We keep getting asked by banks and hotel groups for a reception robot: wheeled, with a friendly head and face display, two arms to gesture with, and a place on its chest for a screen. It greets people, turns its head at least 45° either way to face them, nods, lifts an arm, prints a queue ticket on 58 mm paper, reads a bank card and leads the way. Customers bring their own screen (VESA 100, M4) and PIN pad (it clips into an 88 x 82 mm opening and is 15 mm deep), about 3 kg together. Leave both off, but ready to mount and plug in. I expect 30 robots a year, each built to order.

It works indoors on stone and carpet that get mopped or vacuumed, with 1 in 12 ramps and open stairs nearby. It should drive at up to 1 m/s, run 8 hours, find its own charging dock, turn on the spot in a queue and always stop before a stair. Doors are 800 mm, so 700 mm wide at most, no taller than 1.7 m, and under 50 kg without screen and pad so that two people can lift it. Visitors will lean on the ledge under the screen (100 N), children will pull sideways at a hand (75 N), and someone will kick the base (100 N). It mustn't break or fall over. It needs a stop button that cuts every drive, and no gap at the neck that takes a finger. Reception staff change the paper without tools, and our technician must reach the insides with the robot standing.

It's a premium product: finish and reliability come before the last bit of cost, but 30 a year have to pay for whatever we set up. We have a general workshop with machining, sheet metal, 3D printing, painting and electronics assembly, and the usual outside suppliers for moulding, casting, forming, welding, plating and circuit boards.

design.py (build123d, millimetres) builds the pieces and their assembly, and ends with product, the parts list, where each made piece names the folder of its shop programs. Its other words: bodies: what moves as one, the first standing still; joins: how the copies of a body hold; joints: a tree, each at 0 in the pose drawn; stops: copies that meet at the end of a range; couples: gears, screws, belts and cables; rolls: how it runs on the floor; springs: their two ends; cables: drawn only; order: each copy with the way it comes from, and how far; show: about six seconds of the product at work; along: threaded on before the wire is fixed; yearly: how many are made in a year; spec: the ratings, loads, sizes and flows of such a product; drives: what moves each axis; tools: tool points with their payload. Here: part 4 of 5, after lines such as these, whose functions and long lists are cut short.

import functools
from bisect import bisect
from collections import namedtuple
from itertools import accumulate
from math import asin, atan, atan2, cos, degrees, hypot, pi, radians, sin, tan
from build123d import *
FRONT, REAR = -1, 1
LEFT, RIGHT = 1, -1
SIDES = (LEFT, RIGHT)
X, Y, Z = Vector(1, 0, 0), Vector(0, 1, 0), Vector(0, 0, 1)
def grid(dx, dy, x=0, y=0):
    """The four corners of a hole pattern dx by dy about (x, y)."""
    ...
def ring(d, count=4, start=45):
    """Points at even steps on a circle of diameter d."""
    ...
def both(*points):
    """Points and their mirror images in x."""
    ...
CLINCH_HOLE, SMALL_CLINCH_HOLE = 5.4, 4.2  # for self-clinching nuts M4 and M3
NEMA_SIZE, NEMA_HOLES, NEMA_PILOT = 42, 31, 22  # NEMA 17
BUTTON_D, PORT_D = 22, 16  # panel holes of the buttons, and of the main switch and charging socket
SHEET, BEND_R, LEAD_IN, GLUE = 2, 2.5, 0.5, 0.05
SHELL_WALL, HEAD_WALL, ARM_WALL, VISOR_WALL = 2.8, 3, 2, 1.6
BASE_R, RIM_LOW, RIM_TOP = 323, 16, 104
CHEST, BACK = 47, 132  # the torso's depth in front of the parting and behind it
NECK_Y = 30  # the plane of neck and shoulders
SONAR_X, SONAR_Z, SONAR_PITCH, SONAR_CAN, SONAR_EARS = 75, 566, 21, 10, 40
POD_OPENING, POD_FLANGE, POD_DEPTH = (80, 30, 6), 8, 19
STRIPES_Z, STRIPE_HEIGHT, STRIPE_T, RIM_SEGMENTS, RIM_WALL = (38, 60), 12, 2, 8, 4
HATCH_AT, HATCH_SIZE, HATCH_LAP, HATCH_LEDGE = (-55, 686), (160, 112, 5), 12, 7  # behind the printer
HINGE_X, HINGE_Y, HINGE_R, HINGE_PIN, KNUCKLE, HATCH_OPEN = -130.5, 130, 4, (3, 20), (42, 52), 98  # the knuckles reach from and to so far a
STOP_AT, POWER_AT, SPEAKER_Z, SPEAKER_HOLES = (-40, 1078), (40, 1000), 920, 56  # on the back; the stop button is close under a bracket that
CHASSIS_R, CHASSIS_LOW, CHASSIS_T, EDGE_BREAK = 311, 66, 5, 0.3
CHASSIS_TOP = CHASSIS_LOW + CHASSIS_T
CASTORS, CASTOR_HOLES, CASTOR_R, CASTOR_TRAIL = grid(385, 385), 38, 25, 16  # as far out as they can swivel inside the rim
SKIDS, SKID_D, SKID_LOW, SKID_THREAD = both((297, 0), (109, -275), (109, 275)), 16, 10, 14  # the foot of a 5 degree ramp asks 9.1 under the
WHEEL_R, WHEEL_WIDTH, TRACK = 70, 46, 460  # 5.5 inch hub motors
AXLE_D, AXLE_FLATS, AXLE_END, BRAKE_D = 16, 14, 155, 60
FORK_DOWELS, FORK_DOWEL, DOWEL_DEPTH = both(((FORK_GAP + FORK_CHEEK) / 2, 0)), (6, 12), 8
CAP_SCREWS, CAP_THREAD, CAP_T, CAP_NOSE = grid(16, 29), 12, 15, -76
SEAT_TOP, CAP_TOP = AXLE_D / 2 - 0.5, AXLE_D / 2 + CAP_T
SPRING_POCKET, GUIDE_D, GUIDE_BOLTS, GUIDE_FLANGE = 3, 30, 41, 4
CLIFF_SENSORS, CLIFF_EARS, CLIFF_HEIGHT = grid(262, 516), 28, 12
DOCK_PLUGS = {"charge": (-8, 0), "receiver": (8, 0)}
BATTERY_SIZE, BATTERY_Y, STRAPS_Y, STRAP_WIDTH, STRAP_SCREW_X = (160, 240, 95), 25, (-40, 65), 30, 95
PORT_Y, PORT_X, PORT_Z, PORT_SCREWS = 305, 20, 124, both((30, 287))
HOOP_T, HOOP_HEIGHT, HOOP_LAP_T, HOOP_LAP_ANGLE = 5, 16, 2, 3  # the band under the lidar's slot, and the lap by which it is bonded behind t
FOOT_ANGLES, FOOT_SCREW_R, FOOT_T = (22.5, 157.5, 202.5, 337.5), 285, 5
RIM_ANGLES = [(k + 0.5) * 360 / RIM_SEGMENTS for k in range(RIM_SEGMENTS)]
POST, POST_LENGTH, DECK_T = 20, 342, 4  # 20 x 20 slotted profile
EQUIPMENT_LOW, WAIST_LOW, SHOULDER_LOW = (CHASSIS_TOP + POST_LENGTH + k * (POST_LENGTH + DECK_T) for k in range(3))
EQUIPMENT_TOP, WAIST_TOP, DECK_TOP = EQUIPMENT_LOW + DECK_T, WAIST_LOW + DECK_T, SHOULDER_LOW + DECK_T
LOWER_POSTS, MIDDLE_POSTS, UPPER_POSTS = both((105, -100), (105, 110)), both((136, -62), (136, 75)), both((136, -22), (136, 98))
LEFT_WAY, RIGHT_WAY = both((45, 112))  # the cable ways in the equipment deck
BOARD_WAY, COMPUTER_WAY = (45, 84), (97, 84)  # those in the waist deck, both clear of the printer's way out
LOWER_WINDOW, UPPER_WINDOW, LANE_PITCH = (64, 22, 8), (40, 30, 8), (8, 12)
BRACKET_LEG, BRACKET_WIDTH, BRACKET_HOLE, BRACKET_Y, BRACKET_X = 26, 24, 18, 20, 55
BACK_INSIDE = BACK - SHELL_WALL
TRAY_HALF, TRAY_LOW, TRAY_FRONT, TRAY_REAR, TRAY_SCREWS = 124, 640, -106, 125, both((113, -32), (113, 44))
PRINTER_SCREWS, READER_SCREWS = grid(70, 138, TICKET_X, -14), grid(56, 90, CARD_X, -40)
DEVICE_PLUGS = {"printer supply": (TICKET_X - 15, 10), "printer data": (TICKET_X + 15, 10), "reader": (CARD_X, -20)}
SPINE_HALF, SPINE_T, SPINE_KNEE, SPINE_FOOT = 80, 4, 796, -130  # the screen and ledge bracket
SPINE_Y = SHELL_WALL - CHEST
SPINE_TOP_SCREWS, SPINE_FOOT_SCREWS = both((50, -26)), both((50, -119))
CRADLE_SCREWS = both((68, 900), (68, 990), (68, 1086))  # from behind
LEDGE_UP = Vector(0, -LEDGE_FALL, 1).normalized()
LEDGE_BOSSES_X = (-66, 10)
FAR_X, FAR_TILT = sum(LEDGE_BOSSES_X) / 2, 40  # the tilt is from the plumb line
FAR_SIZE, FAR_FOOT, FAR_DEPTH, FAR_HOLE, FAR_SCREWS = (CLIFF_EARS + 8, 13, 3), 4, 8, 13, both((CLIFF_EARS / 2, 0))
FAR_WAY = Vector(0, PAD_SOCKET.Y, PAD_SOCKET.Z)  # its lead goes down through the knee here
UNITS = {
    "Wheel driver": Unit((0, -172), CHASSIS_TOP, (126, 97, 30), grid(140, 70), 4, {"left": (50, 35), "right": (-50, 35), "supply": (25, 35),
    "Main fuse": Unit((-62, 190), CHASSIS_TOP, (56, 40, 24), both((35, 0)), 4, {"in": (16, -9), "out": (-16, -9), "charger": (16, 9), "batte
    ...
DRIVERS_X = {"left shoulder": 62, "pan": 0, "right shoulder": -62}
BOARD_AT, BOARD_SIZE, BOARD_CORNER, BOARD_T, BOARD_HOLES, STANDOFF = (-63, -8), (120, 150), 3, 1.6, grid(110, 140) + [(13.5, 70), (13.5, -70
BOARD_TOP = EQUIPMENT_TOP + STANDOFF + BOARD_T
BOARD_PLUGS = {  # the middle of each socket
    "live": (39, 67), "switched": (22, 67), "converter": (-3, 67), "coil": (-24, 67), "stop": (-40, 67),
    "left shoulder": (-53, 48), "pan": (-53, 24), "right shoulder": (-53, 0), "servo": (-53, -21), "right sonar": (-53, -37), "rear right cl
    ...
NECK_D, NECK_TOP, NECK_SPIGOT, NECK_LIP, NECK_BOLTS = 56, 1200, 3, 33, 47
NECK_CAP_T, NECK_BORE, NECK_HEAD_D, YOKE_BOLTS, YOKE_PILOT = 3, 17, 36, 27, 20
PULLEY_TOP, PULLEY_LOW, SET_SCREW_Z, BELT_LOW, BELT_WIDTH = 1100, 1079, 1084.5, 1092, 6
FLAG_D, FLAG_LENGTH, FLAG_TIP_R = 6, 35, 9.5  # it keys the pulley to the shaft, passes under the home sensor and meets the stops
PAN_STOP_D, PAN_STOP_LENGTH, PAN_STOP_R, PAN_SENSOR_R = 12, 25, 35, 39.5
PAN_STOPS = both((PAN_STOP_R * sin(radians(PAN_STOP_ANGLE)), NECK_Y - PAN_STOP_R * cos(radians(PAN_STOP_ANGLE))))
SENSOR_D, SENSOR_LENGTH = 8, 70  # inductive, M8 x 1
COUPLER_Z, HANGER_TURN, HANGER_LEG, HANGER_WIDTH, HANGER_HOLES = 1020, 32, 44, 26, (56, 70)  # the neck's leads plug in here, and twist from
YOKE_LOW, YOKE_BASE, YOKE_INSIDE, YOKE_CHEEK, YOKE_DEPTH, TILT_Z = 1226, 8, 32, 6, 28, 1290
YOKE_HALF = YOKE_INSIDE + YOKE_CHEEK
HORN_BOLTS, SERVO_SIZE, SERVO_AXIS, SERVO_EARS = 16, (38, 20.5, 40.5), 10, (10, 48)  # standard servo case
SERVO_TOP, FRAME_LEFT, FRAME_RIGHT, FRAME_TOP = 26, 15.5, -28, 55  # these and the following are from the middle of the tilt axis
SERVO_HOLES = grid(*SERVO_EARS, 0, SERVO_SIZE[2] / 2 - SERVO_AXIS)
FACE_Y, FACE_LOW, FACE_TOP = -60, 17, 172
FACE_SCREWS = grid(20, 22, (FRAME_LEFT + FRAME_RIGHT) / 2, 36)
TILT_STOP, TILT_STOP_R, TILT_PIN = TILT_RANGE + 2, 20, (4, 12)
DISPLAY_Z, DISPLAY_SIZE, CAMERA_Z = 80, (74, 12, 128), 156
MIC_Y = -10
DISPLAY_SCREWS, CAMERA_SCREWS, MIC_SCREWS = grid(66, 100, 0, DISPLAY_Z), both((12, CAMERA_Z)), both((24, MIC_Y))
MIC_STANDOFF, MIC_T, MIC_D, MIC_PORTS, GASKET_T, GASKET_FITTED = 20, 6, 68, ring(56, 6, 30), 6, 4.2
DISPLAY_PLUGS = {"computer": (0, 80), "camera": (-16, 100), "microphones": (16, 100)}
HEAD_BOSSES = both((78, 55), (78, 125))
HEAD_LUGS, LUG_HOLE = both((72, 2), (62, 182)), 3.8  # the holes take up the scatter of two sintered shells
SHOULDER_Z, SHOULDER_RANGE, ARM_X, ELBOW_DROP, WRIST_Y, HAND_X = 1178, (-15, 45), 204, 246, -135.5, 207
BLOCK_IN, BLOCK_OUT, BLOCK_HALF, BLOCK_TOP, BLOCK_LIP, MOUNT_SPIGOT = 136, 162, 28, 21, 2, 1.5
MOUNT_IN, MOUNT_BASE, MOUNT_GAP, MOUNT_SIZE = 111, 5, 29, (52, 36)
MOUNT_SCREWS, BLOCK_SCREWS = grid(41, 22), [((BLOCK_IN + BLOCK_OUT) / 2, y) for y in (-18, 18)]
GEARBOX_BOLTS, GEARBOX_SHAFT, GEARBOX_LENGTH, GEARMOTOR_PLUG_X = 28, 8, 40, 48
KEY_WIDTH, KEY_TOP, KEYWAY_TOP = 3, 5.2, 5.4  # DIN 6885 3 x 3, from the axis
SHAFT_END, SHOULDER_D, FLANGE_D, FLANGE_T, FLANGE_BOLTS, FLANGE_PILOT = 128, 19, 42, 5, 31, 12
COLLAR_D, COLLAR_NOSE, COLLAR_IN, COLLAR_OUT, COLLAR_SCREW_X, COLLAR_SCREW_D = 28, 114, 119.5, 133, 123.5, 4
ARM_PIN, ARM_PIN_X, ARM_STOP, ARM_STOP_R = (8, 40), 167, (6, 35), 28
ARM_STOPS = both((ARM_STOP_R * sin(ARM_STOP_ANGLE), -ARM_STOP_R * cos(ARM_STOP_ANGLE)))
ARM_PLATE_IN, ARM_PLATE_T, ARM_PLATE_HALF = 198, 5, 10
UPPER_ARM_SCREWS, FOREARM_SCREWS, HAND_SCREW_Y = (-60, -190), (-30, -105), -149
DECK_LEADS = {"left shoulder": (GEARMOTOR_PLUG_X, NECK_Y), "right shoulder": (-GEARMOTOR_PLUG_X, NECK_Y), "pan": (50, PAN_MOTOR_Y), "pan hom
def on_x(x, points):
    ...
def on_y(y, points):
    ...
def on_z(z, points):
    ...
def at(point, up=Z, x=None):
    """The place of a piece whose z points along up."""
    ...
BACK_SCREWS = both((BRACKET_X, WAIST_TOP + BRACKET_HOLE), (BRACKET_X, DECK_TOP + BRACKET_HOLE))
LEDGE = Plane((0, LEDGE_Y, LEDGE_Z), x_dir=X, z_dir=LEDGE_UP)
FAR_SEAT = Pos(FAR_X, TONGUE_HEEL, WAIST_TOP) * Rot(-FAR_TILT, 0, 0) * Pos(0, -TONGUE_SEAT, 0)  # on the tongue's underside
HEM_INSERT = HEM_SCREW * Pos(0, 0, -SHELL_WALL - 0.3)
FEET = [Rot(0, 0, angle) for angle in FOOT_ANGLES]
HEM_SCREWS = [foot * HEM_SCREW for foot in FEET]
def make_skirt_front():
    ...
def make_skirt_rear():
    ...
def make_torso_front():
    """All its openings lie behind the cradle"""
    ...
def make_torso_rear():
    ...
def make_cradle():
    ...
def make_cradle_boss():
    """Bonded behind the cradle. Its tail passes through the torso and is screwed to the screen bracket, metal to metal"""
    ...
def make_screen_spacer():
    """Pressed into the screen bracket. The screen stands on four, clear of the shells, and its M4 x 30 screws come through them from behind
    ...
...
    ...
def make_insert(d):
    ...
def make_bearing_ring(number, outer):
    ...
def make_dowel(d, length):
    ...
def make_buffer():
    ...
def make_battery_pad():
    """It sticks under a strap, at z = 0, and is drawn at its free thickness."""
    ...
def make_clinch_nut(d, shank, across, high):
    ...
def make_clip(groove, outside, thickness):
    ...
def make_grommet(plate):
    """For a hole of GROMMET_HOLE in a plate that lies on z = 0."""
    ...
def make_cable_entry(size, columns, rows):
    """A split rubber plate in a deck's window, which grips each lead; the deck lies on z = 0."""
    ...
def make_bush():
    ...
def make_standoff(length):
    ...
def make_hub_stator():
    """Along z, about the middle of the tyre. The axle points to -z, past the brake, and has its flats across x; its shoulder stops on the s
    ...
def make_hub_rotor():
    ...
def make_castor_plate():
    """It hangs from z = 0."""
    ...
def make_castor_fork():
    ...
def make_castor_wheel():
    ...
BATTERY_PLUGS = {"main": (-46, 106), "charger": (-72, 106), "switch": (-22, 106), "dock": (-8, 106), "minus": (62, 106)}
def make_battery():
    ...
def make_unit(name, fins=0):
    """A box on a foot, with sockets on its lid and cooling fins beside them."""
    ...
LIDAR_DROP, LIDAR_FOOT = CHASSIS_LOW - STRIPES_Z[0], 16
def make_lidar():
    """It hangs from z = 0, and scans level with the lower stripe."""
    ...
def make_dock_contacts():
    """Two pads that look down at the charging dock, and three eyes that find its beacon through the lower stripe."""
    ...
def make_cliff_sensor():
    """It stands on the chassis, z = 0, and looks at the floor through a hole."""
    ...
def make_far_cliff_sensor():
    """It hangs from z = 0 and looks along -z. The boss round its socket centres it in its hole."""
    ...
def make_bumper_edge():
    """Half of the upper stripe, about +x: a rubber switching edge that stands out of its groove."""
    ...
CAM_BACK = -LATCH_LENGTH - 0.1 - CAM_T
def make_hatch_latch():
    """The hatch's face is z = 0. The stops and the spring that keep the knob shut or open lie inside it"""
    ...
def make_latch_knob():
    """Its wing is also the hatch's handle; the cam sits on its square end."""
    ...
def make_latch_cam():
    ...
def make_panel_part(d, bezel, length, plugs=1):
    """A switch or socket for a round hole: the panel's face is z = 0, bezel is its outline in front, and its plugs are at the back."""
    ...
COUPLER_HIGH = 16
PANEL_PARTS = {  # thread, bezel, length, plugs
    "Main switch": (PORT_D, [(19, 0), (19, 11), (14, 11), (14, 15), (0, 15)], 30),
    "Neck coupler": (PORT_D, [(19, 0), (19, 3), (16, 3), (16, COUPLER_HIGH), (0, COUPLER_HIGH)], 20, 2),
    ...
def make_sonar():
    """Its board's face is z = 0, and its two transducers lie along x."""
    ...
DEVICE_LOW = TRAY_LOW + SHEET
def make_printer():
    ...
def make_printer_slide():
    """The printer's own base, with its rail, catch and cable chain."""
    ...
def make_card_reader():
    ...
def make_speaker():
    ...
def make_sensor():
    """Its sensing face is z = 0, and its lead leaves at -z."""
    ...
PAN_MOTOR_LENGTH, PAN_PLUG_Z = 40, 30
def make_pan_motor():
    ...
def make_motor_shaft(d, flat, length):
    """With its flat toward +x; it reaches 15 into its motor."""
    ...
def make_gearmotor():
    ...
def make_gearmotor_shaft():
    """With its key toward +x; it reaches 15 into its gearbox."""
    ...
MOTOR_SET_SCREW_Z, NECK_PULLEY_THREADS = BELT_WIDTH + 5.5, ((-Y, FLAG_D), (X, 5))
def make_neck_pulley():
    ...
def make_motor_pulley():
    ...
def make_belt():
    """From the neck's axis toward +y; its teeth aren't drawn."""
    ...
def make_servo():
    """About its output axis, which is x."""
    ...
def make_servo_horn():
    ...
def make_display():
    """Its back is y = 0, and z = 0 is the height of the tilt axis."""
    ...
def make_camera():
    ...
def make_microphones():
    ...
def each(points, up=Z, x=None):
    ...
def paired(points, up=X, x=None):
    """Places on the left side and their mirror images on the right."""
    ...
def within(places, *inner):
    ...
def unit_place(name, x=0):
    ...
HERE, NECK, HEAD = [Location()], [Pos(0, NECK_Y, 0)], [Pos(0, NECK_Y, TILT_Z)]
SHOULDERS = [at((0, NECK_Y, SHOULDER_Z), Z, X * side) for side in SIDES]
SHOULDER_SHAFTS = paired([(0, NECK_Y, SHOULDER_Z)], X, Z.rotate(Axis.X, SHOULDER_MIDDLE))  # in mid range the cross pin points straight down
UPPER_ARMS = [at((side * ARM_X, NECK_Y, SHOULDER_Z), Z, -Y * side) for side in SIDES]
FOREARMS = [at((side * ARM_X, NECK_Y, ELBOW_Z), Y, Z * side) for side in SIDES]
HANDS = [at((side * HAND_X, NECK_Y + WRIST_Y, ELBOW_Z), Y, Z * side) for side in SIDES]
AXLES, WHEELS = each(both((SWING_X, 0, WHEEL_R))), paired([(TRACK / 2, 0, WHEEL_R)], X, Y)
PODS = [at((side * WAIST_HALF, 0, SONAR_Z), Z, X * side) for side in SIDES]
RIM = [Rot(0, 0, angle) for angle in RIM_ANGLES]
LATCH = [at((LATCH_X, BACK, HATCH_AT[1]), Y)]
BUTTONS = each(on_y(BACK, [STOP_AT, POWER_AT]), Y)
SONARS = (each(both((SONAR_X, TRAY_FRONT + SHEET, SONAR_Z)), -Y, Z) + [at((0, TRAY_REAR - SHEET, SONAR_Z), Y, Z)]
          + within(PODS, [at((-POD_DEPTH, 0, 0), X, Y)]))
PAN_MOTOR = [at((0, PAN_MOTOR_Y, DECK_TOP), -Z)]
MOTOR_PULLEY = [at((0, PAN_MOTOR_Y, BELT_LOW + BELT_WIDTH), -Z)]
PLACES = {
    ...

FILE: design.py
    "Arm pin": within(SHOULDER_SHAFTS, [at((SHOULDER_D / 2, 0, ARM_PIN_X), -X)]),
    "Arm stop": within(SHOULDERS, each(on_x(BLOCK_IN, ARM_STOPS), X)),
    "Arm clip": paired([(sum(ARM_GROOVE) / 2 - ARM_CLIP_T / 2, NECK_Y, SHOULDER_Z)], X, -Z),
    "Arm plate": each([(ARM_PLATE_IN, NECK_Y, SHOULDER_Z), (-ARM_PLATE_IN - ARM_PLATE_T, NECK_Y, SHOULDER_Z)], X, Y),
    "Upper arm shell": UPPER_ARMS,
    "Upper arm cover": UPPER_ARMS,
    "Forearm shell": FOREARMS,
    "Forearm cover": FOREARMS,
    "Arm insert": [place * at((0, PLATE_OUTER, z), -Y) for limbs in zip(UPPER_ARMS, FOREARMS) for place, screws in zip(limbs, (UPPER_ARM_SCREWS, FOREARM_SCREWS)) for z in screws],
    "Left hand": HANDS[:1],
    "Right hand": HANDS[1:],

    **{name: HERE for name in ("Skirt front", "Skirt rear", "Torso front", "Torso rear", "Cradle")},
    "Skirt foot": FEET,
    "Hem insert": within(FEET, [HEM_INSERT]),
    **{name: [Location(), Rot(0, 0, 180)] for name in ("Lap strip", "Torso strip")},
    "Side pod": PODS,
    "Pod insert": within(PODS, each(on_x(-POD_DEPTH, both((SONAR_EARS / 2, 0))), -X)),
    "Hatch frame": HERE,
    "Hatch": HERE,
    "Hinge pin": [at((HINGE_X, HINGE_Y, HATCH_AT[1] + way * KNUCKLE[1]), -Z * way) for way in (1, -1)],
    **{name: LATCH for name in ("Hatch latch", "Latch knob", "Latch cam")},
    "Rim segment": RIM,
    "Rim strip": within(RIM, [Rot(0, 0, 180 / RIM_SEGMENTS) * Pos(0, 0, STRIPES_Z[0])]),
    "Bumper edge": [Rot(0, 0, 90 * end) * Pos(0, 0, STRIPES_Z[1]) for end in (FRONT, REAR)],
    "Rim insert": each(on_z(CHASSIS_LOW, RIM_SCREWS)),
    "Cradle boss": each(on_y(SPINE_Y, CRADLE_SCREWS), -Y),
    "Ledge boss": each([LEDGE.origin + X * x - LEDGE_UP * (SHELL_WALL + GLUE) for x in LEDGE_BOSSES_X], -LEDGE_UP),
    "Stop button": BUTTONS[:1],
    "Power button": BUTTONS[1:],
    "Button nut": within(BUTTONS, [at((0, 0, -SHELL_WALL), -Z)]),
    "Speaker": [at((0, BACK_INSIDE, SPEAKER_Z), Y)],
}

ARM_SCREWS = [place * Pos(0, 0, PLATE_OUTER - PLATE_INNER + 3) for place in PLACES["Arm insert"]]
SCREWS = {  # standard, diameter, length, places. Those that clamp only metal and have no lock nut go in with medium thread locker; none goes near the shells, which it would crack.
    "Fork screw": (CAP, 5, 16, each(on_z(CHASSIS_TOP, CHASSIS_FORK_SCREWS))),
    "Axle screw": (CAP, 5, 25, within(AXLES, each(on_z(CAP_TOP, CAP_SCREWS)))),
    "Guide screw": (CAP, 4, 10, each(on_z(CHASSIS_TOP + GUIDE_FLANGE, GUIDE_SCREWS))),
    "Skid screw": (CAP, 6, 16, each(on_z(CHASSIS_TOP, SKIDS))),
    "Castor screw": (CAP, 5, 8, each(on_z(CHASSIS_LOW - 2.5, CASTOR_SCREWS), -Z)),
    "Lidar screw": (CAP, 3, 20, each(on_z(CHASSIS_LOW - LIDAR_FOOT, LIDAR_SCREWS), -Z)),
    "Cliff screw": (CAP, 3, 6, each(on_z(CHASSIS_TOP + 2, CLIFF_SCREWS))),
    "Far cliff screw": (CAP, 3, 8, within([FAR_SEAT], each(on_z(-FAR_FOOT, FAR_SCREWS), -Z))),
    "Dock screw": (CAP, 4, 12, each(on_z(CHASSIS_TOP, DOCK_SCREWS))),
    "Strap screw": (CAP, 5, 10, each(on_z(CHASSIS_TOP + 2 * SHEET, STRAP_SCREWS))),
    "Port screw": (CAP, 4, 8, each(on_z(CHASSIS_TOP + SHEET, PORT_SCREWS))),
    "Power unit screw": (CAP, 4, 8, each(on_z(CHASSIS_TOP + 3, [p for name in CHASSIS_UNITS for p in unit_holes(name)]))),
    "Computer screw": (CAP, 4, 8, each(on_z(EQUIPMENT_TOP + 3, unit_holes("Computer") + unit_holes("Converter")))),
    "Driver screw": (CAP, 4, 8, each(on_z(WAIST_TOP + 3, DRIVER_SCREWS))),
    "Board screw": (CAP, 3, 6, each(on_z(BOARD_TOP, BOARD_SCREWS))),
    "Chassis screw": (CAP, 6, 20, each(on_z(CHASSIS_LOW, LOWER_POSTS), -Z)),
    "Post foot screw": (CAP, 6, 16, each(on_z(EQUIPMENT_LOW, MIDDLE_POSTS) + on_z(WAIST_LOW, UPPER_POSTS), -Z)),
    "Post top screw": (CAP, 6, 16, each(on_z(EQUIPMENT_TOP, LOWER_POSTS) + on_z(WAIST_TOP, MIDDLE_POSTS) + on_z(DECK_TOP, UPPER_POSTS))),
    "Device screw": (CAP, 4, 8, each(on_z(TRAY_LOW, PRINTER_SCREWS + READER_SCREWS), -Z)),
    "Sonar screw": (CAP, 3, 6, within(SONARS, each(on_z(-1.6, both((SONAR_EARS / 2, 0))), -Z))),
    "Tray screw": (CAP, 4, 10, each(on_z(WAIST_TOP, TRAY_SCREWS))),
    "Spine screw": (CAP, 4, 8, each(on_z(WAIST_TOP + SPINE_T, SPINE_FOOT_SCREWS) + on_z(DECK_TOP, SPINE_TOP_SCREWS))),
    "Bracket screw": (CAP, 4, 6, within(BACK_BRACKETS, [Pos(BRACKET_HOLE, 0, SHEET)])),
    "Skirt screw": (WASHERED, 4, 12, each(on_z(WAIST_TOP + SHEET, SKIRT_SCREWS[:2]) + on_z(WAIST_TOP, SKIRT_SCREWS[2:]))),
    "Foot screw": (WASHERED, 4, 12, each(on_z(CHASSIS_TOP + FOOT_T, FOOT_SCREWS))),
    "Hem screw": (WASHERED, 4, 10, HEM_SCREWS),
    "Rim screw": (CAP, 4, 10, each(on_z(CHASSIS_TOP, RIM_SCREWS))),
    "Cradle screw": (CAP, 4, 12, each(on_y(SPINE_Y + SPINE_T, CRADLE_SCREWS), Y)),
    "Back screw": (WASHERED, 4, 10, each(on_y(BACK, BACK_SCREWS), Y)),
    "Cam screw": (WASHERED, 4, 10, within(LATCH, [at((0, 0, CAM_BACK), -Z)])),
    "Speaker screw": (BUTTON, 3, 6, each(on_y(BACK, grid(SPEAKER_HOLES, SPEAKER_HOLES, 0, SPEAKER_Z)), Y)),
    "Housing screw": (CAP, 4, 12, each(on_z(SHOULDER_LOW, NECK_SCREWS), -Z)),
    "Cap screw": (CAP, 3, 8, within(NECK, each(on_z(COLLAR_LOW, ring(NECK_BOLTS, 2, 0))))),
    "Collar screw": (CAP, 3, 12, within(NECK, each(on_z(COLLAR_LOW + 3, ring(NECK_BOLTS))))),
    "Pan motor screw": (CAP, 3, 8, each(on_z(SHOULDER_LOW, PAN_MOTOR_SCREWS), -Z)),
    "Pan stop screw": (CAP, 6, 16, each(on_z(DECK_TOP, PAN_STOPS))),
    "Hanger screw": (CAP, 4, 6, each(on_z(SHOULDER_LOW - SHEET, HANGER_SCREWS), -Z)),
    "Pan flag": (GRUB, FLAG_D, FLAG_LENGTH, [at((0, NECK_Y - FLAG_TIP_R - FLAG_LENGTH, SET_SCREW_Z), -Y)]),
    "Neck set screw": (GRUB, 5, 6, [at((NECK_ID / 2 + 6, NECK_Y, SET_SCREW_Z), X)]),
    "Motor set screw": (GRUB, 3, 6, within(MOTOR_PULLEY, [at((2 + 6, 0, MOTOR_SET_SCREW_Z), X)])),
    "Yoke screw": (CAP, 3, 16, within(NECK, each(on_z(YOKE_LOW + YOKE_BASE, ring(YOKE_BOLTS))))),
    "Horn screw": (CAP, 3, 10, within(HEAD, each(on_x(YOKE_HALF, ring(HORN_BOLTS)), X))),
    "Idler screw": (CAP, 4, 16, within(HEAD, [at((-YOKE_HALF - 2, 0, 0), -X)])),
    "Servo screw": (CAP, 3, 10, within(HEAD, each(on_x(FRAME_LEFT + 2.5, SERVO_HOLES), X))),
    "Face screw": (BUTTON, 3, 6, within(HEAD, each(on_y(FACE_Y, FACE_SCREWS), -Y))),
    "Display screw": (CAP, 3, 6, within(HEAD, each(on_y(FACE_Y + SHEET, DISPLAY_SCREWS + CAMERA_SCREWS), Y))),
    "Microphone screw": (CAP, 3, 6, within(HEAD, each(on_z(FACE_TOP - SHEET, MIC_SCREWS), -Z))),
    "Head front screw": (CAP, 3, 6, within(HEAD, each(on_y(FACE_Y + SHEET, HEAD_BOSSES), Y))),
    "Head rear screw": (CAP, 3, 8, within(HEAD, each(on_y(4, HEAD_LUGS), Y))),
    "Block screw": (CAP, 5, 12, each(on_z(SHOULDER_LOW, DECK_BLOCK_SCREWS), -Z)),
    "Mount screw": (CAP, 4, 35, within(SHOULDERS, each(on_x(BLOCK_OUT, MOUNT_SCREWS), X))),
    "Gearbox screw": (CAP, 3, 10, within(SHOULDERS, each(on_x(MOUNT_IN + MOUNT_BASE, ring(GEARBOX_BOLTS)), X))),
    "Shoulder set screw": (GRUB, COLLAR_SCREW_D, 8, within(SHOULDER_SHAFTS, [at((KEY_TOP + 8, 0, COLLAR_SCREW_X), X)])),
    "Flange screw": (BUTTON, 4, 10, within(SHOULDER_SHAFTS, each(on_z(ARM_PLATE_IN + ARM_PLATE_T, ring(FLANGE_BOLTS))))),
    "Arm screw": (CAP, 3, 12, ARM_SCREWS),
    "Hand screw": (CAP, 3, 8, within(HANDS, [at((0, ARM_PLATE_IN - HAND_X - 3, HAND_SCREW_Y - WRIST_Y), -Y)])),
}
PLACES.update({name: screw[3] for name, screw in SCREWS.items()})


def copies(name, piece=None):
    """Every copy of a piece, in its place."""
    piece = make_screw(*SCREWS[name][:3]) if piece is None else piece
    return [place * piece for place in PLACES[name]]


if __name__ == "__main__":
    assembly = Compound(children=[
        *copies("Chassis plate", make_chassis_plate()),  # Chassis plate
        *copies("Pivot fork", make_pivot_fork()),  # Pivot fork
        *copies("Fork dowel", make_dowel(*FORK_DOWEL)),  # Fork dowel
        *copies("Pivot pin", make_pivot_pin()),  # Pivot pin
        *copies("Pivot clip", make_clip(CLIP_GROOVE, 16, CLIP_T)),  # Pivot clip
        *copies("Swing arm", make_swing_arm()),  # Swing arm
        *copies("Bush", make_bush()),  # Bush
        *copies("Axle cap", make_axle_cap()),  # Axle cap
        *copies("Hub stator", make_hub_stator()),  # Hub stator
        *copies("Hub wheel", make_hub_rotor()),  # Hub wheel
        *copies("Spring guide", make_spring_guide()),  # Spring guide
        *copies("Wheel spring", make_wheel_spring()),  # Wheel spring
        *copies("Drop buffer", make_buffer()),  # Drop buffer
        *copies("Bump buffer", make_buffer()),  # Bump buffer
        *copies("Skid", make_skid()),  # Skid
        *copies("Castor plate", make_castor_plate()),  # Castor plate
        *copies("Castor fork", make_castor_fork()),  # Castor fork
        *copies("Castor wheel", make_castor_wheel()),  # Castor wheel
        *copies("Lidar", make_lidar()),  # Lidar
        *copies("Chassis grommet", make_grommet(CHASSIS_T)),  # Chassis grommet
        *copies("Dock contacts", make_dock_contacts()),  # Dock contacts
        *copies("Cliff sensor", make_cliff_sensor()),  # Cliff sensor
        *copies("Battery tray", make_battery_tray()),  # Battery tray
        *copies("Battery", make_battery()),  # Battery
        *copies("Battery strap", make_battery_strap()),  # Battery strap
        *copies("Battery pad", make_battery_pad()),  # Battery pad
        *copies("Wheel driver", make_unit("Wheel driver", 12)),  # Wheel driver
        *copies("Main fuse", make_unit("Main fuse")),  # Main fuse
        *copies("Contactor", make_unit("Contactor")),  # Contactor
        *copies("Computer", make_unit("Computer", 10)),  # Computer
        *copies("Converter", make_unit("Converter", 5)),  # Converter
        *copies("Stepper driver", make_unit("Stepper driver")),  # Stepper driver
        *copies("Port bracket", make_port_bracket()),  # Port bracket
        *copies("Charging socket", make_panel_part(*PANEL_PARTS["Charging socket"])),  # Charging socket
        *copies("Main switch", make_panel_part(*PANEL_PARTS["Main switch"])),  # Main switch
        *copies("Screen socket", make_panel_part(*PANEL_PARTS["Screen socket"])),  # Screen socket
        *copies("Pad socket", make_panel_part(*PANEL_PARTS["Pad socket"])),  # Pad socket
        *copies("Panel nut", make_nut(PORT_D, 24, 8)),  # Panel nut
        *copies("Post", make_post()),  # Post
        *copies("Equipment deck", make_equipment_deck()),  # Equipment deck
        *copies("Waist deck", make_waist_deck()),  # Waist deck
        *copies("Shoulder deck", make_shoulder_deck()),  # Shoulder deck
        *copies("Lower cable entry", make_cable_entry(LOWER_WINDOW, 6, 1)),  # Lower cable entry
        *copies("Upper cable entry", make_cable_entry(UPPER_WINDOW, 4, 2)),  # Upper cable entry
        *copies("Deck grommet", make_grommet(DECK_T)),  # Deck grommet
        *copies("Standoff", make_standoff(STANDOFF)),  # Standoff
        *copies("Control board", make_control_board()),  # Control board
        *copies("Device tray", make_device_tray()),  # Device tray
        *copies("Printer", make_printer()),  # Printer
        *copies("Printer slide", make_printer_slide()),  # Printer slide
        *copies("Card reader", make_card_reader()),  # Card reader
        *copies("Sonar", make_sonar()),  # Sonar
        *copies("Screen bracket", make_screen_bracket()),  # Screen bracket
        *copies("Far cliff sensor", make_far_cliff_sensor()),  # Far cliff sensor
        *copies("Upper screen spacer", make_screen_spacer()),  # Upper screen spacer
        *copies("Lower screen spacer", make_screen_spacer()),  # Lower screen spacer
        *copies("Shell bracket", make_shell_bracket()),  # Shell bracket
        *copies("Clinch nut", make_clinch_nut(4, CLINCH_HOLE, 7.9, 2)),  # Clinch nut
        *copies("Small clinch nut", make_clinch_nut(3, SMALL_CLINCH_HOLE, 6.3, 1.5)),  # Small clinch nut
        *copies("Neck housing", make_neck_housing()),  # Neck housing
        *copies("Neck outer ring", make_bearing_ring("6805", True)),  # Neck outer ring
        *copies("Neck inner ring", make_bearing_ring("6805", False)),  # Neck inner ring
        *copies("Neck spacer", make_neck_spacer()),  # Neck spacer
        *copies("Neck cap", make_neck_cap()),  # Neck cap
        *copies("Neck shaft", make_neck_shaft()),  # Neck shaft
        *copies("Pulley spacer", make_pulley_spacer()),  # Pulley spacer
        *copies("Neck pulley", make_neck_pulley()),  # Neck pulley
        *copies("Belt", make_belt()),  # Belt
        *copies("Pan motor", make_pan_motor()),  # Pan motor
        *copies("Pan motor shaft", make_motor_shaft(5, 2, 24)),  # Pan motor shaft
        *copies("Motor pulley", make_motor_pulley()),  # Motor pulley
        *copies("Pan stop", make_ring(PAN_STOP_D, 6, 0, PAN_STOP_LENGTH)),  # Pan stop
        *copies("Coupler hanger", make_coupler_hanger()),  # Coupler hanger
        *copies("Neck coupler", make_panel_part(*PANEL_PARTS["Neck coupler"])),  # Neck coupler
        *copies("Home sensor", make_sensor()),  # Home sensor
        *copies("Sensor nut", make_nut(SENSOR_D, 13, 4)),  # Sensor nut
        *copies("Collar", make_collar()),  # Collar
        *copies("Yoke", make_yoke()),  # Yoke
        *copies("Tilt stop", make_dowel(*TILT_PIN)),  # Tilt stop
        *copies("Idler outer ring", make_bearing_ring("688", True)),  # Idler outer ring
        *copies("Idler inner ring", make_bearing_ring("688", False)),  # Idler inner ring
        *copies("Idler sleeve", make_idler_sleeve()),  # Idler sleeve
        *copies("Servo bracket", make_servo_bracket()),  # Servo bracket
        *copies("Idler bracket", make_idler_bracket()),  # Idler bracket
        *copies("Tilt servo", make_servo()),  # Tilt servo
        *copies("Servo horn", make_servo_horn()),  # Servo horn
        *copies("Servo nut", make_nut(3, 5.5, 4)),  # Servo nut
        *copies("Face plate", make_face_plate()),  # Face plate
        *copies("Display", make_display()),  # Display
        *copies("Camera", make_camera()),  # Camera
        *copies("Microphone standoff", make_standoff(MIC_STANDOFF)),  # Microphone standoff
        *copies("Microphones", make_microphones()),  # Microphones
        *copies("Microphone gasket", make_microphone_gasket()),  # Microphone gasket
        *copies("Head grommet", make_grommet(SHEET)),  # Head grommet
        *copies("Head front", make_head_front()),  # Head front
        *copies("Head rear", make_head_rear()),  # Head rear
        *copies("Visor", make_visor()),  # Visor
        *copies("Left ear", make_left_ear()),  # Left ear
        *copies("Right ear", make_right_ear()),  # Right ear
        *copies("Head insert", make_insert(3)),  # Head insert
        *copies("Shoulder block", make_shoulder_block()),  # Shoulder block
        *copies("Motor mount", make_motor_mount()),  # Motor mount
        *copies("Shoulder outer ring", make_bearing_ring("6002", True)),  # Shoulder outer ring
        *copies("Shoulder inner ring", make_bearing_ring("6002", False)),  # Shoulder inner ring
        *copies("Shoulder spacer", make_shoulder_spacer()),  # Shoulder spacer
        *copies("Gearmotor", make_gearmotor()),  # Gearmotor
        *copies("Gearmotor shaft", make_gearmotor_shaft()),  # Gearmotor shaft
        *copies("Shoulder shaft", make_shoulder_shaft()),  # Shoulder shaft
        *copies("Shoulder collar", make_shoulder_collar()),  # Shoulder collar
        *copies("Arm pin", make_dowel(*ARM_PIN)),  # Arm pin
        *copies("Arm stop", make_dowel(*ARM_STOP)),  # Arm stop
        *copies("Arm clip", make_clip(ARM_CLIP, ARM_CLIP_D, ARM_CLIP_T)),  # Arm clip
        *copies("Arm plate", make_arm_plate()),  # Arm plate
        *copies("Upper arm shell", make_upper_arm_shell()),  # Upper arm shell
        *copies("Upper arm cover", make_upper_arm_cover()),  # Upper arm cover
        *copies("Forearm shell", make_forearm_shell()),  # Forearm shell
        *copies("Forearm cover", make_forearm_cover()),  # Forearm cover
        *copies("Arm insert", make_insert(3)),  # Arm insert
        *copies("Left hand", make_left_hand()),  # Left hand
        *copies("Right hand", make_right_hand()),  # Right hand
        *copies("Skirt front", make_skirt_front()),  # Skirt front
        *copies("Skirt rear", make_skirt_rear()),  # Skirt rear
        *copies("Torso front", make_torso_front()),  # Torso front
        *copies("Torso rear", make_torso_rear()),  # Torso rear
        *copies("Cradle", make_cradle()),  # Cradle
        *copies("Skirt foot", make_skirt_foot()),  # Skirt foot
        *copies("Hem insert", make_insert(4)),  # Hem insert
        *copies("Lap strip", make_lap_strip()),  # Lap strip
        *copies("Torso strip", make_torso_strip()),  # Torso strip

        *copies("Side pod", make_side_pod()),  # Side pod
        *copies("Pod insert", make_insert(3)),  # Pod insert
        *copies("Hatch frame", make_hatch_frame()),  # Hatch frame
        *copies("Hatch", make_hatch()),  # Hatch
        *copies("Hinge pin", make_dowel(*HINGE_PIN)),  # Hinge pin
        *copies("Hatch latch", make_hatch_latch()),  # Hatch latch
        *copies("Latch knob", make_latch_knob()),  # Latch knob
        *copies("Latch cam", make_latch_cam()),  # Latch cam
        *copies("Rim segment", make_rim_segment()),  # Rim segment
        *copies("Rim strip", make_rim_strip()),  # Rim strip
        *copies("Bumper edge", make_bumper_edge()),  # Bumper edge
        *copies("Rim insert", make_insert(4)),  # Rim insert
        *copies("Cradle boss", make_cradle_boss()),  # Cradle boss
        *copies("Ledge boss", make_ledge_boss()),  # Ledge boss
        *copies("Stop button", make_panel_part(*PANEL_PARTS["Stop button"])),  # Stop button
        *copies("Power button", make_panel_part(*PANEL_PARTS["Power button"])),  # Power button
        *copies("Button nut", make_nut(BUTTON_D, 27, 4)),  # Button nut
        *copies("Speaker", make_speaker()),  # Speaker
        *copies("Fork screw"),  # Fork screw
        *copies("Axle screw"),  # Axle screw
        *copies("Guide screw"),  # Guide screw
        *copies("Skid screw"),  # Skid screw
        *copies("Castor screw"),  # Castor screw
        *copies("Lidar screw"),  # Lidar screw
        *copies("Cliff screw"),  # Cliff screw
        *copies("Far cliff screw"),  # Far cliff screw
        *copies("Dock screw"),  # Dock screw
        *copies("Strap screw"),  # Strap screw
        *copies("Port screw"),  # Port screw
        *copies("Power unit screw"),  # Power unit screw
        *copies("Computer screw"),  # Computer screw
        *copies("Driver screw"),  # Driver screw
        *copies("Board screw"),  # Board screw
        *copies("Chassis screw"),  # Chassis screw
        *copies("Post foot screw"),  # Post foot screw
        *copies("Post top screw"),  # Post top screw
        *copies("Device screw"),  # Device screw
        *copies("Sonar screw"),  # Sonar screw
        *copies("Tray screw"),  # Tray screw
        *copies("Spine screw"),  # Spine screw
        *copies("Bracket screw"),  # Bracket screw
        *copies("Skirt screw"),  # Skirt screw
        *copies("Foot screw"),  # Foot screw
        *copies("Hem screw"),  # Hem screw
        *copies("Rim screw"),  # Rim screw
        *copies("Cradle screw"),  # Cradle screw
        *copies("Back screw"),  # Back screw
        *copies("Cam screw"),  # Cam screw
        *copies("Speaker screw"),  # Speaker screw
        *copies("Housing screw"),  # Housing screw
        *copies("Cap screw"),  # Cap screw
        *copies("Collar screw"),  # Collar screw
        *copies("Pan motor screw"),  # Pan motor screw
        *copies("Pan stop screw"),  # Pan stop screw
        *copies("Hanger screw"),  # Hanger screw
        *copies("Pan flag"),  # Pan flag
        *copies("Neck set screw"),  # Neck set screw
        *copies("Motor set screw"),  # Motor set screw
        *copies("Yoke screw"),  # Yoke screw
        *copies("Horn screw"),  # Horn screw
        *copies("Idler screw"),  # Idler screw
        *copies("Servo screw"),  # Servo screw
        *copies("Face screw"),  # Face screw
        *copies("Display screw"),  # Display screw
        *copies("Microphone screw"),  # Microphone screw
        *copies("Head front screw"),  # Head front screw
        *copies("Head rear screw"),  # Head rear screw
        *copies("Block screw"),  # Block screw
        *copies("Mount screw"),  # Mount screw
        *copies("Gearbox screw"),  # Gearbox screw
        *copies("Shoulder set screw"),  # Shoulder set screw
        *copies("Flange screw"),  # Flange screw
        *copies("Arm screw"),  # Arm screw
        *copies("Hand screw"),  # Hand screw
    ])


# ================================================================ harness
def plugs(prefix, place, points, z, way=Z):
    return {f"{prefix} {name}": place * at((*point, z), way) for name, point in points.items()}


def plug_of(name, z, copy=0, x=0):
    """The plug behind a piece that sits in a panel."""
    return PLACES[name][copy] * at((x, 0, z - PLUG[2]), -Z)


SONAR_NAMES, HOME_NAMES = ("front left", "front right", "rear", "left", "right"), ("left", "right", "pan")
CORNER_NAMES = ("front left", "rear left", "front right", "rear right")
HUB_LEAD = 8
PLUGS = {  # each lead leaves along its plug's z
    **{key: place for name, unit in UNITS.items() for key, place in plugs(name, unit_place(name), unit.sockets, unit.size[2] + PLUG[2]).items()},
    **{key: place for name, x in DRIVERS_X.items() for unit in [UNITS["Stepper driver"]]
       for key, place in plugs(f"Driver {name}", unit_place("Stepper driver", x), unit.sockets, unit.size[2] + PLUG[2]).items()},
    **plugs("Battery", PLACES["Battery"][0], BATTERY_PLUGS, BATTERY_SIZE[2] + PLUG[2]),
    **plugs("Board", PLACES["Control board"][0], BOARD_PLUGS, BOARD_T),
    **plugs("Device", Location(), DEVICE_PLUGS, DEVICE_LOW - PLUG[2], -Z),
    **{f"Display {name}": PLACES["Display"][0] * at((x, PLUG[2], z), Y) for name, (x, z) in DISPLAY_PLUGS.items()},
    **{f"Sonar {name}": plug_of("Sonar", -1.6, k) for k, name in enumerate(SONAR_NAMES)},
    **{f"Home {name}": plug_of("Home sensor", PLUG[2] - SENSOR_LENGTH, k) for k, name in enumerate(HOME_NAMES)},
    **{f"Cliff {name}": place * Pos(0, 0, CLIFF_HEIGHT + PLUG[2]) for name, place in zip(CORNER_NAMES, PLACES["Cliff sensor"])},
    "Far cliff": FAR_SEAT * Pos(0, 0, PLUG[2]),
    **{f"Bumper {name}": Rot(0, 0, angle) * at((BASE_R - STRIPE_T, 0, STRIPES_Z[1]), -X) for name, angle in BUMPER_LEADS.items()},
    **{name: plug_of(name, -PANEL_PARTS[name][2]) for name in ("Main switch", "Charging socket", "Stop button", "Power button", "Pad socket")},
    **{f"Coupler {name}": plug_of("Neck coupler", -PANEL_PARTS["Neck coupler"][2], x=x) for name, x in (("servo", NECK_LANE), ("head", -NECK_LANE))},
    **{f"Screen {name}": plug_of("Screen socket", -PANEL_PARTS["Screen socket"][2], x=x) for name, x in (("supply", NECK_LANE), ("data", -NECK_LANE))},
    **{f"Gearmotor {name}": at((*DECK_LEADS[name], SHOULDER_Z - NEMA_SIZE / 2 - PLUG[2]), -Z) for name in ("left shoulder", "right shoulder")},
    "Pan motor": PAN_MOTOR[0] * at((NEMA_SIZE / 2 + PLUG[2], 0, -PAN_PLUG_Z), X),
    "Lidar": PLACES["Lidar"][0] * at((28 + PLUG[2], 0, -11), X),
    **plugs("Dock", PLACES["Dock contacts"][0], DOCK_PLUGS, PLUG[2]),
    "Speaker": plug_of("Speaker", -30),
    "Camera": PLACES["Camera"][0] * at((0, PLUG[2], CAMERA_Z - 2), Y),
    "Microphones": PLACES["Microphones"][0] * at((0, MIC_Y, -PLUG[2]), -Z),
    # Where a lead passes on to a moving body
    "Left axle": Pos(AXLE_END - 4.5 * HUB_LEAD, 0, WHEEL_R + 60),
    "Right axle": Pos(4.5 * HUB_LEAD - AXLE_END, 0, WHEEL_R + 60),
    "Tilt axis": Pos(-18, NECK_Y, TILT_Z),
}
LEAD_BEND = 4  # diameters


def lane(way, column, row=0):
    """A lead's place in one of the cable ways through the decks."""
    return way[0] + LANE_PITCH[0] * column, way[1] + LANE_PITCH[1] / 2 * row


def lead(start, end, d, *route, body="frame"):
    """From plug to plug, with round corners. In route a number is a height to climb or fall to, a pair a place to run to on that level, a triple a point to head for."""
    radius, ends = LEAD_BEND * d, (PLUGS[start], PLUGS[end])
    first, last = (plug.position + plug.z_axis.direction * (radius + 1) for plug in ends)
    corners = [ends[0].position, first]
    for step in (*route, (last.X, last.Y)) if route else ():
        here = corners[-1]
        corners.append(Vector(*step, here.Z) if isinstance(step, tuple) and len(step) == 2 else Vector(step) if isinstance(step, tuple) else Vector(here.X, here.Y, step))
    corners += [last, ends[1].position]
    corners = [p for p, q in zip(corners, corners[1:]) if (q - p).length > 0.01] + corners[-1:]
    ways = [(q - p).normalized() for p, q in zip(corners, corners[1:])]
    points = [(corners[0], ways[0])]
    for corner, a, b in zip(corners[1:], ways, ways[1:]):
        reach = radius * tan(radians(a.get_angle(b)) / 2)
        points += [(corner - a * reach, a), (corner + b * reach, b)] if reach > 0.01 else []
    return [[body, listed(point), listed(way)] for point, way in (*points, (corners[-1], ways[-1]))]


def listed(vector):
    return [round(v, 3) for v in vector]


LEADS = [  # from, to, diameter, route
    ("Battery main", "Main fuse in", 6, 205),
    ("Main fuse out", "Contactor in", 6, 160, (-46, 222), (22, 206)),
    ("Battery minus", "Contactor minus", 6, 210),
    ("Contactor wheels", "Wheel driver supply", 6, 230),
    ("Contactor return", "Wheel driver minus", 6, 250),
    ("Main switch", "Battery switch", 3, 192),
    ("Charging socket", "Main fuse charger", 4, 180),
    ("Main fuse battery", "Battery charger", 4, 200),
    ("Dock charge", "Battery dock", 4, 195),
    ("Contactor live", "Board live", 5, 260, lane(RIGHT_WAY, 2.5), 460),
    ("Contactor switched", "Board switched", 5, 210, lane(RIGHT_WAY, 0.5), 450),
    ("Contactor coil", "Board coil", 3, 245, lane(RIGHT_WAY, -2.5), 450),
    ("Wheel driver data", "Computer wheels", 4, 255, lane(LEFT_WAY, -0.5), 485),
    ("Lidar", "Computer lidar", 3, 175, (70, -110), 250, lane(LEFT_WAY, 2.5), 480),
    ("Cliff front left", "Board front left cliff", 3, 130, (90, -140), 300, lane(LEFT_WAY, 0.5), 500),
    ("Cliff rear left", "Board rear left cliff", 3, 115, (110, 150), 300, lane(LEFT_WAY, 1.5), 510),
    ("Cliff front right", "Board front right cliff", 3, 130, (-90, -140), 300, lane(RIGHT_WAY, -0.5), 500),
    ("Cliff rear right", "Board rear right cliff", 3, 130, (-110, 150), 300, lane(RIGHT_WAY, -1.5), 500),
    ("Far cliff", "Board far cliff", 3, (FAR_X, -112, 776), tuple(FAR_WAY + LEDGE_UP * 13), tuple(FAR_WAY - LEDGE_UP * 20), 740, (27, 104), 545),
    ("Bumper front", "Board front bumper", 3, BUMPER_WAYS["front"], 130, (85, -150), 300, lane(RIGHT_WAY, 1.5), 500),
    ("Bumper rear", "Board rear bumper", 3, BUMPER_WAYS["rear"], 140, (-100, 150), 230, lane(LEFT_WAY, -2.5), 465),
    ("Dock receiver", "Board dock", 3, 200, lane(LEFT_WAY, -1.5), 460),
    ("Board converter", "Converter in", 4, 480),
    ("Converter out", "Computer supply", 4, 495),
    ("Board usb", "Computer board", 4, 495),
    ("Converter printer", "Device printer supply", 4, 595),
    ("Computer printer", "Device printer data", 3, 590),
    ("Computer reader", "Device reader", 3, 600),
    ("Board front left sonar", "Sonar front left", 3, 530),
    ("Board front right sonar", "Sonar front right", 3, 530),
    ("Board rear sonar", "Sonar rear", 3, 485),
    ("Board left sonar", "Sonar left", 3, 530),
    ("Board right sonar", "Sonar right", 3, 530),
    ("Board stop", "Stop button", 3, 455, lane(BOARD_WAY, -1.5, 1), 970),
    ("Board left shoulder", "Driver left shoulder supply", 5, 560, lane(BOARD_WAY, 1.5, 1), 830),
    ("Board pan", "Driver pan supply", 5, 575, lane(BOARD_WAY, -0.5, -1), 815),
    ("Board right shoulder", "Driver right shoulder supply", 5, 585, lane(BOARD_WAY, -1.5, -1), 815),
    ("Board left home", "Home left", 3, 450, lane(BOARD_WAY, 0.5, -1), 910),
    ("Board right home", "Home right", 3, 565, lane(BOARD_WAY, -0.5, 1), 980),
    ("Board pan home", "Home pan", 3, 570, lane(BOARD_WAY, 0.5, 1), 915, DECK_LEADS["pan home"], 1184),
    ("Driver left shoulder motor", "Gearmotor left shoulder", 5, 880, (*DECK_LEADS["left shoulder"], 1060)),
    ("Driver right shoulder motor", "Gearmotor right shoulder", 5, 880, (*DECK_LEADS["right shoulder"], 1060)),
    ("Driver pan motor", "Pan motor", 5, 820, (*DECK_LEADS["pan"], 960), DECK_TOP + PAN_PLUG_Z),
    ("Board servo", "Coupler servo", 3, 585, lane(BOARD_WAY, 1.5, -1), 820),
    ("Computer head", "Coupler head", 4, 545, lane(COMPUTER_WAY, -1.5, 1), 790),
    ("Computer speaker", "Speaker", 3, 545, lane(COMPUTER_WAY, -0.5, 1), 895),
    ("Computer button", "Power button", 3, 490, lane(COMPUTER_WAY, 1.5, 1), 955),
    ("Computer screen", "Screen data", 4, 545, lane(COMPUTER_WAY, 0.5, -1), 875),
    ("Converter screen", "Screen supply", 4, (*lane(COMPUTER_WAY, 1.5, -1), 560), 945),
    ("Computer pad", "Pad socket", 3, 600, (25, 76), 725),
]
HEAD_LEADS = [("Display camera", "Camera", 3), ("Display microphones", "Microphones", 3, TILT_Z + DISPLAY_PLUGS["microphones"][1])]


def wheel_lead(side, name):
    start = [f"{name} swing arm", [side * AXLE_END, 0, WHEEL_R], [-side, 0, 0]]
    return [start, *lead(f"{name.title()} axle", f"Wheel driver {name}", HUB_LEAD, 200)]


def up_the_neck(x):
    return [[body, [x, NECK_Y, z], [0, 0, 1]] for body, z in (("frame", COUPLER_Z + COUPLER_HIGH), ("neck", PULLEY_LOW - 1), ("neck", YOKE_LOW + YOKE_BASE + 2))]


def cable(d, through, finish="black rubber"):
    return {"d": d, "finish": finish, "through": through}


CABLES = [
    *(cable(row[2], lead(*row), "red rubber" if row[2] > 4 and not row[1].endswith("minus") else "black rubber") for row in LEADS),
    *(cable(row[2], lead(*row, body="head")) for row in HEAD_LEADS),
    cable(HUB_LEAD, wheel_lead(LEFT, "left")),
    cable(HUB_LEAD, wheel_lead(RIGHT, "right")),
    cable(3, [*up_the_neck(NECK_LANE), ["head", [-7, NECK_Y, TILT_Z - SERVO_AXIS], [0, 0, 1]]]),
    cable(4, [*up_the_neck(-NECK_LANE), *lead("Tilt axis", "Display computer", 4, TILT_Z + DISPLAY_PLUGS["computer"][1], body="head")]),
]


# ================================================================ the product
def every(*names):
    return [f"{name}-{k + 1}" for name in names for k in range(len(PLACES[name]))]


def share(k, of, *names):
    """The k-th of so many equal shares of each piece's copies."""
    return [copy for name in names for count in [len(PLACES[name]) // of] for copy in every(name)[k * count:(k + 1) * count]]


def some(name, *numbers):
    return [f"{name}-{number}" for number in numbers]


def place_of(copy):
    name, number = copy.rsplit("-", 1)
    return PLACES[name][int(number) - 1]


def put(way, travel, *lists):
    """One step for each list of copies, or for all copies of each name."""
    return [{"put": every(items) if isinstance(items, str) else items, "from": listed(way), "travel": travel} for items in lists]


def drive(*lists, way=1, travel=20):
    """Screws, nuts, inserts and the like go in along their own axes."""
    steps = []
    for items in lists:
        by_axis = {}
        for copy in every(items) if isinstance(items, str) else items:
            by_axis.setdefault(tuple(listed(place_of(copy).z_axis.direction * way)), []).append(copy)
        name = copy.rsplit("-", 1)[0]
        steps += [{"put": batch, "from": list(axis), "travel": SCREWS[name][2] + 3 if name in SCREWS else travel} for axis, batch in by_axis.items()]
    return steps


def bench(name, way, travel, first, *steps):
    """A group that is built aside on its first piece, and then put in."""
    return [{"group": name, "steps": [{"put": first}, *(step for part in steps for step in part)]}, *put(way, travel, ["@" + name])]


SIDE_NAMES = list(enumerate(zip(SIDES, ("left", "right"))))
CASTOR_NAMES = list(enumerate(zip(CASTORS, CORNER_NAMES)))


def swing_unit(k, name):
    mine = functools.partial(share, k, 2)
    return bench(f"{name} swing unit", -Z, 40, mine("Swing arm"), drive(mine("Bush")), put(Z, 50, mine("Pivot fork")), drive(mine("Pivot pin"), way=-1, travel=60), put(Z, 45, mine("Pivot clip")))


def shoulder_unit(k, side, name):
    mine, inward = functools.partial(share, k, 2), -X * side
    outer, inner = (share(2 * k + n, 4, "Shoulder outer ring", "Shoulder inner ring") for n in (0, 1))
    motor = bench(f"{name} shoulder drive", inward, 30, mine("Motor mount"), put(inward, 30, mine("Gearmotor", "Gearmotor shaft")), drive(mine("Gearbox screw")),
                  put(-inward, 30, mine("Shoulder collar")), drive(mine("Shoulder set screw")))
    return bench(f"{name} shoulder", Z, 60, mine("Shoulder block"), drive(mine("Arm stop"), travel=40), put(inward, 30, outer, mine("Shoulder spacer"), inner), motor, drive(mine("Mount screw")))


def arm(k, side, name):
    mine, outward = functools.partial(share, k, 2), X * side
    covers = [bench(f"{name} {limb.lower()} cover", outward, 30, mine(f"{limb} cover"), drive(share(2 * k + n, 4, "Arm insert"))) for n, limb in enumerate(("Upper arm", "Forearm"))]
    return bench(f"{name} arm", outward, 80, mine("Arm plate"), put(-outward, 10, mine("Shoulder shaft")), drive(mine("Flange screw")),
                 put(-outward, 90, mine("Upper arm shell"), mine("Forearm shell")), *covers, drive(mine("Arm screw")), drive(mine("Arm pin"), way=-1, travel=45),
                 put(-Y, 30, every(f"{name.title()} hand")), drive(mine("Hand screw"))) + put(Z, 35, mine("Arm clip"))


def nutted_bracket(bracket, nut, way):
    return bench(f"bracket {bracket}", way, 30, some("Shell bracket", bracket), drive(some("Clinch nut", nut), travel=5))


def skirt_foot(k):
    return bench(f"foot {k}", Z, 60, some("Skirt foot", k), drive(some("Hem insert", k), travel=10))


def skirt_brackets(*numbers):
    return joined(nutted_bracket(k, k, -Z) for k in numbers)


def side_pod(k, side, name):
    return bench(f"{name} pod", -X * side, 30, share(k, 2, "Side pod"), drive(share(k, 2, "Pod insert"), travel=10), put(-X * side, 15, some("Sonar", 4 + k)), drive(share(3 + k, 5, "Sonar screw")))


def rim_segment(k):
    """Each comes in low and is lifted to the chassis, so that the last one's lap gets behind the first."""
    mine, outward, name = functools.partial(share, k, RIM_SEGMENTS), X.rotate(Axis.Z, RIM_ANGLES[k]), f"rim {k + 1}"
    return [{"group": name, "steps": [{"put": mine("Rim segment")}, *drive(mine("Rim insert"), travel=10)]},
            {"put": ["@" + name], "path": [[0, 0, -HOOP_HEIGHT - 1], listed(outward * 60)]}]


def joined(parts):
    return [step for part in parts for step in part]


ORDER = [
    {"put": every("Chassis plate")}, *drive("Chassis grommet", travel=12), *drive("Fork dowel", "Drop buffer", "Bump buffer", way=-1),
    *joined(swing_unit(k, name) for k, (_, name) in SIDE_NAMES), *drive("Fork screw"),
    *put(Z, 80, *(share(k, 2, "Hub stator", "Hub wheel") for k in range(2)), "Axle cap", "Wheel spring", "Spring guide", "Cliff sensor"), *drive("Axle screw", "Guide screw", "Cliff screw"),
    *put(-Z, 30, *(share(k, 4, "Castor plate", "Castor fork", "Castor wheel") for k in range(4)), "Lidar", "Dock contacts", "Skid"), *drive("Castor screw", "Lidar screw", "Dock screw", "Skid screw"),
    *put(Z, 110, "Battery tray", every(*CHASSIS_UNITS, "Port bracket")), *drive("Power unit screw", "Port screw"),
    *put(Y, 45, every("Charging socket", "Main switch")), *drive(some("Panel nut", 1, 2), travel=40),
    *put(Z, 30, share(0, 3, "Post")), *drive("Chassis screw"),
    *bench("equipment deck", Z, 30, every("Equipment deck"), drive("Lower cable entry", travel=12), put(Z, 30, every("Computer", "Converter")), drive("Computer screw", "Standoff"), put(Z, 20, "Control board"), drive("Board screw"),
           put(Z, 30, share(1, 3, "Post")), drive(share(0, 2, "Post foot screw"))),
    *drive(share(0, 3, "Post top screw")),
    *bench("waist deck", Z, 30, every("Waist deck"), drive("Upper cable entry", travel=12), put(Z, 30, "Stepper driver"), drive("Driver screw"),
           *(nutted_bracket(7 + k, 5 + k, Z) for k in (0, 2)), drive(some("Bracket screw", 1, 3)),
           bench("screen bracket", Z, 30, every("Screen bracket"), drive("Upper screen spacer", "Lower screen spacer", "Screen socket", "Pad socket", some("Panel nut", 4, 5), travel=40),
                 drive(every("Deck grommet")[-1:], travel=12), drive("Far cliff sensor", way=-1), drive("Far cliff screw")),
           drive(share(0, 2, "Spine screw")),
           put(Z, 30, share(2, 3, "Post")), drive(share(1, 2, "Post foot screw"))),
    *drive(share(1, 3, "Post top screw")),
    *bench("device tray", -Y, 270, every("Device tray"), drive(every("Clinch nut")[9:], every("Small clinch nut")[4:], travel=5),
           [{"put": units, "path": [[0, 0, PLUG[2] + 1], [0, -240, 0]]} for units in (every("Printer slide", "Printer"), every("Card reader"))],
           drive("Device screw"), drive(some("Sonar", 1, 2, 3), way=-1), drive(every("Sonar screw")[:6])),
    *drive("Tray screw"),
    *bench("shoulder deck", Z, 50, every("Shoulder deck"), drive(every("Deck grommet")[:-1], travel=12),
           bench("neck", Z, 40, every("Neck housing"), put(Z, 100, share(0, 2, "Neck outer ring", "Neck inner ring"), "Neck spacer", share(1, 2, "Neck outer ring", "Neck inner ring"), "Neck cap"),
                 drive("Cap screw"), put(Z, 130, "Neck shaft"), put(-Z, 35, "Pulley spacer")),
           drive("Housing screw"), drive("Home sensor", way=-1, travel=60), drive("Sensor nut", travel=55), put(-Z, 25, "Neck pulley"), drive("Neck set screw", "Pan flag"),
           put(Z, 30, every("Pan motor", "Pan motor shaft")), drive("Pan motor screw"), put(-Z, 25, "Motor pulley"), drive("Motor set screw"), put(-Z, 30, "Pan stop"), drive("Pan stop screw"),
           bench("coupler", -Z, 30, every("Coupler hanger"), drive("Neck coupler", travel=45), drive(some("Panel nut", 3), travel=40)), drive("Hanger screw"),
           *(shoulder_unit(k, side, name) for k, (side, name) in SIDE_NAMES), drive("Block screw"),
           *(nutted_bracket(7 + k, 5 + k, Z) for k in (1, 3)), drive(some("Bracket screw", 2, 4))),
    {"put": every("Belt"), "in_place": "wound"},  # with the motor slid inward, the closed belt passes over both pulleys; the motor is then drawn back and screwed tight
    *drive(share(2, 3, "Post top screw"), share(1, 2, "Spine screw")),
    *joined(arm(k, side, name) for k, (side, name) in SIDE_NAMES),
    {"put": every("Battery"), "path": [[0, 0, 70], [0, 420, 0]]},
    *({"group": f"strap {k}", "steps": [{"put": some("Battery strap", k)}, *put(-Z, 110, some("Battery pad", k))]} for k in (1, 2)),
    *({"put": [f"@strap {k}"], "path": [[0, 0, 130], [400, 0, 0]]} for k in (1, 2)),
    *({"put": share(k, 2, "Strap screw"), "path": [[0, 0, 130], [side * 300, 0, 0]]} for k, (side, _) in SIDE_NAMES),
    *joined(skirt_foot(k + 1) for k in range(len(FEET))), *drive("Foot screw"),
    *joined(rim_segment(k) for k in range(RIM_SEGMENTS)), *drive("Rim screw"),
    *(step for name in ("Rim strip", "Bumper edge") for copy in every(name) for step in put(place_of(copy).x_axis.direction, 40, [copy])),
    # The frame is the shells' jig: brackets and bosses are screwed to it first, and take their glue as each shell is set in its place, with 0.8 shims in the seams. From then on the screws part them.
    *skirt_brackets(1, 2), *put(Z, 20, some("Shell bracket", 5, 6)), *drive(some("Skirt screw", 1, 2)),
    *bench("front skirt", -Y, 355, every("Skirt front"), put(Y, 20, "Lap strip"), *(side_pod(k, side, name) for k, (side, name) in SIDE_NAMES)), *drive(some("Hem screw", 3, 4)),
    *bench("front torso", -Y, 160, every("Torso front"), put(Y, 20, "Torso strip")), *drive("Cradle boss", "Cradle screw"),
    {"group": "cradle", "steps": [{"put": every("Cradle")}, *put(-LEDGE_UP, 20, "Ledge boss")]}, {"put": ["@cradle"], "path": [[0, -4, 0], listed(LEDGE_UP * 200)]},
    *put(Z, 40, "Collar"), *drive("Collar screw"),
    *bench("yoke", Z, 60, every("Yoke"), put(-X, 15, every("Idler outer ring", "Idler inner ring"), "Tilt stop")), *drive("Yoke screw"),
    *bench("head frame", Z, 50, every("Face plate"), drive("Head grommet", travel=12), bench("idler cheek", Y, 20, every("Idler bracket"), drive(some("Clinch nut", 9), some("Small clinch nut", 3, 4), travel=5)),
           bench("servo cheek", Y, 20, every("Servo bracket"), drive(some("Small clinch nut", 1, 2), travel=5), put(X, 40, every("Tilt servo", "Servo horn")), drive("Servo screw", "Servo nut")),
           drive("Face screw"), put(-Y, 20, every("Display", "Camera")), drive("Display screw"),
           bench("microphones", Z, 20, every("Microphones"), drive("Microphone standoff", "Microphone gasket")), drive("Microphone screw")),
    *put(-X, 15, "Idler sleeve"), *drive("Idler screw", "Horn screw"),
    *bench("face", -Y, 110, every("Head front"), drive("Head insert", travel=10), put(-Y, 30, "Visor")), *drive("Head front screw"),
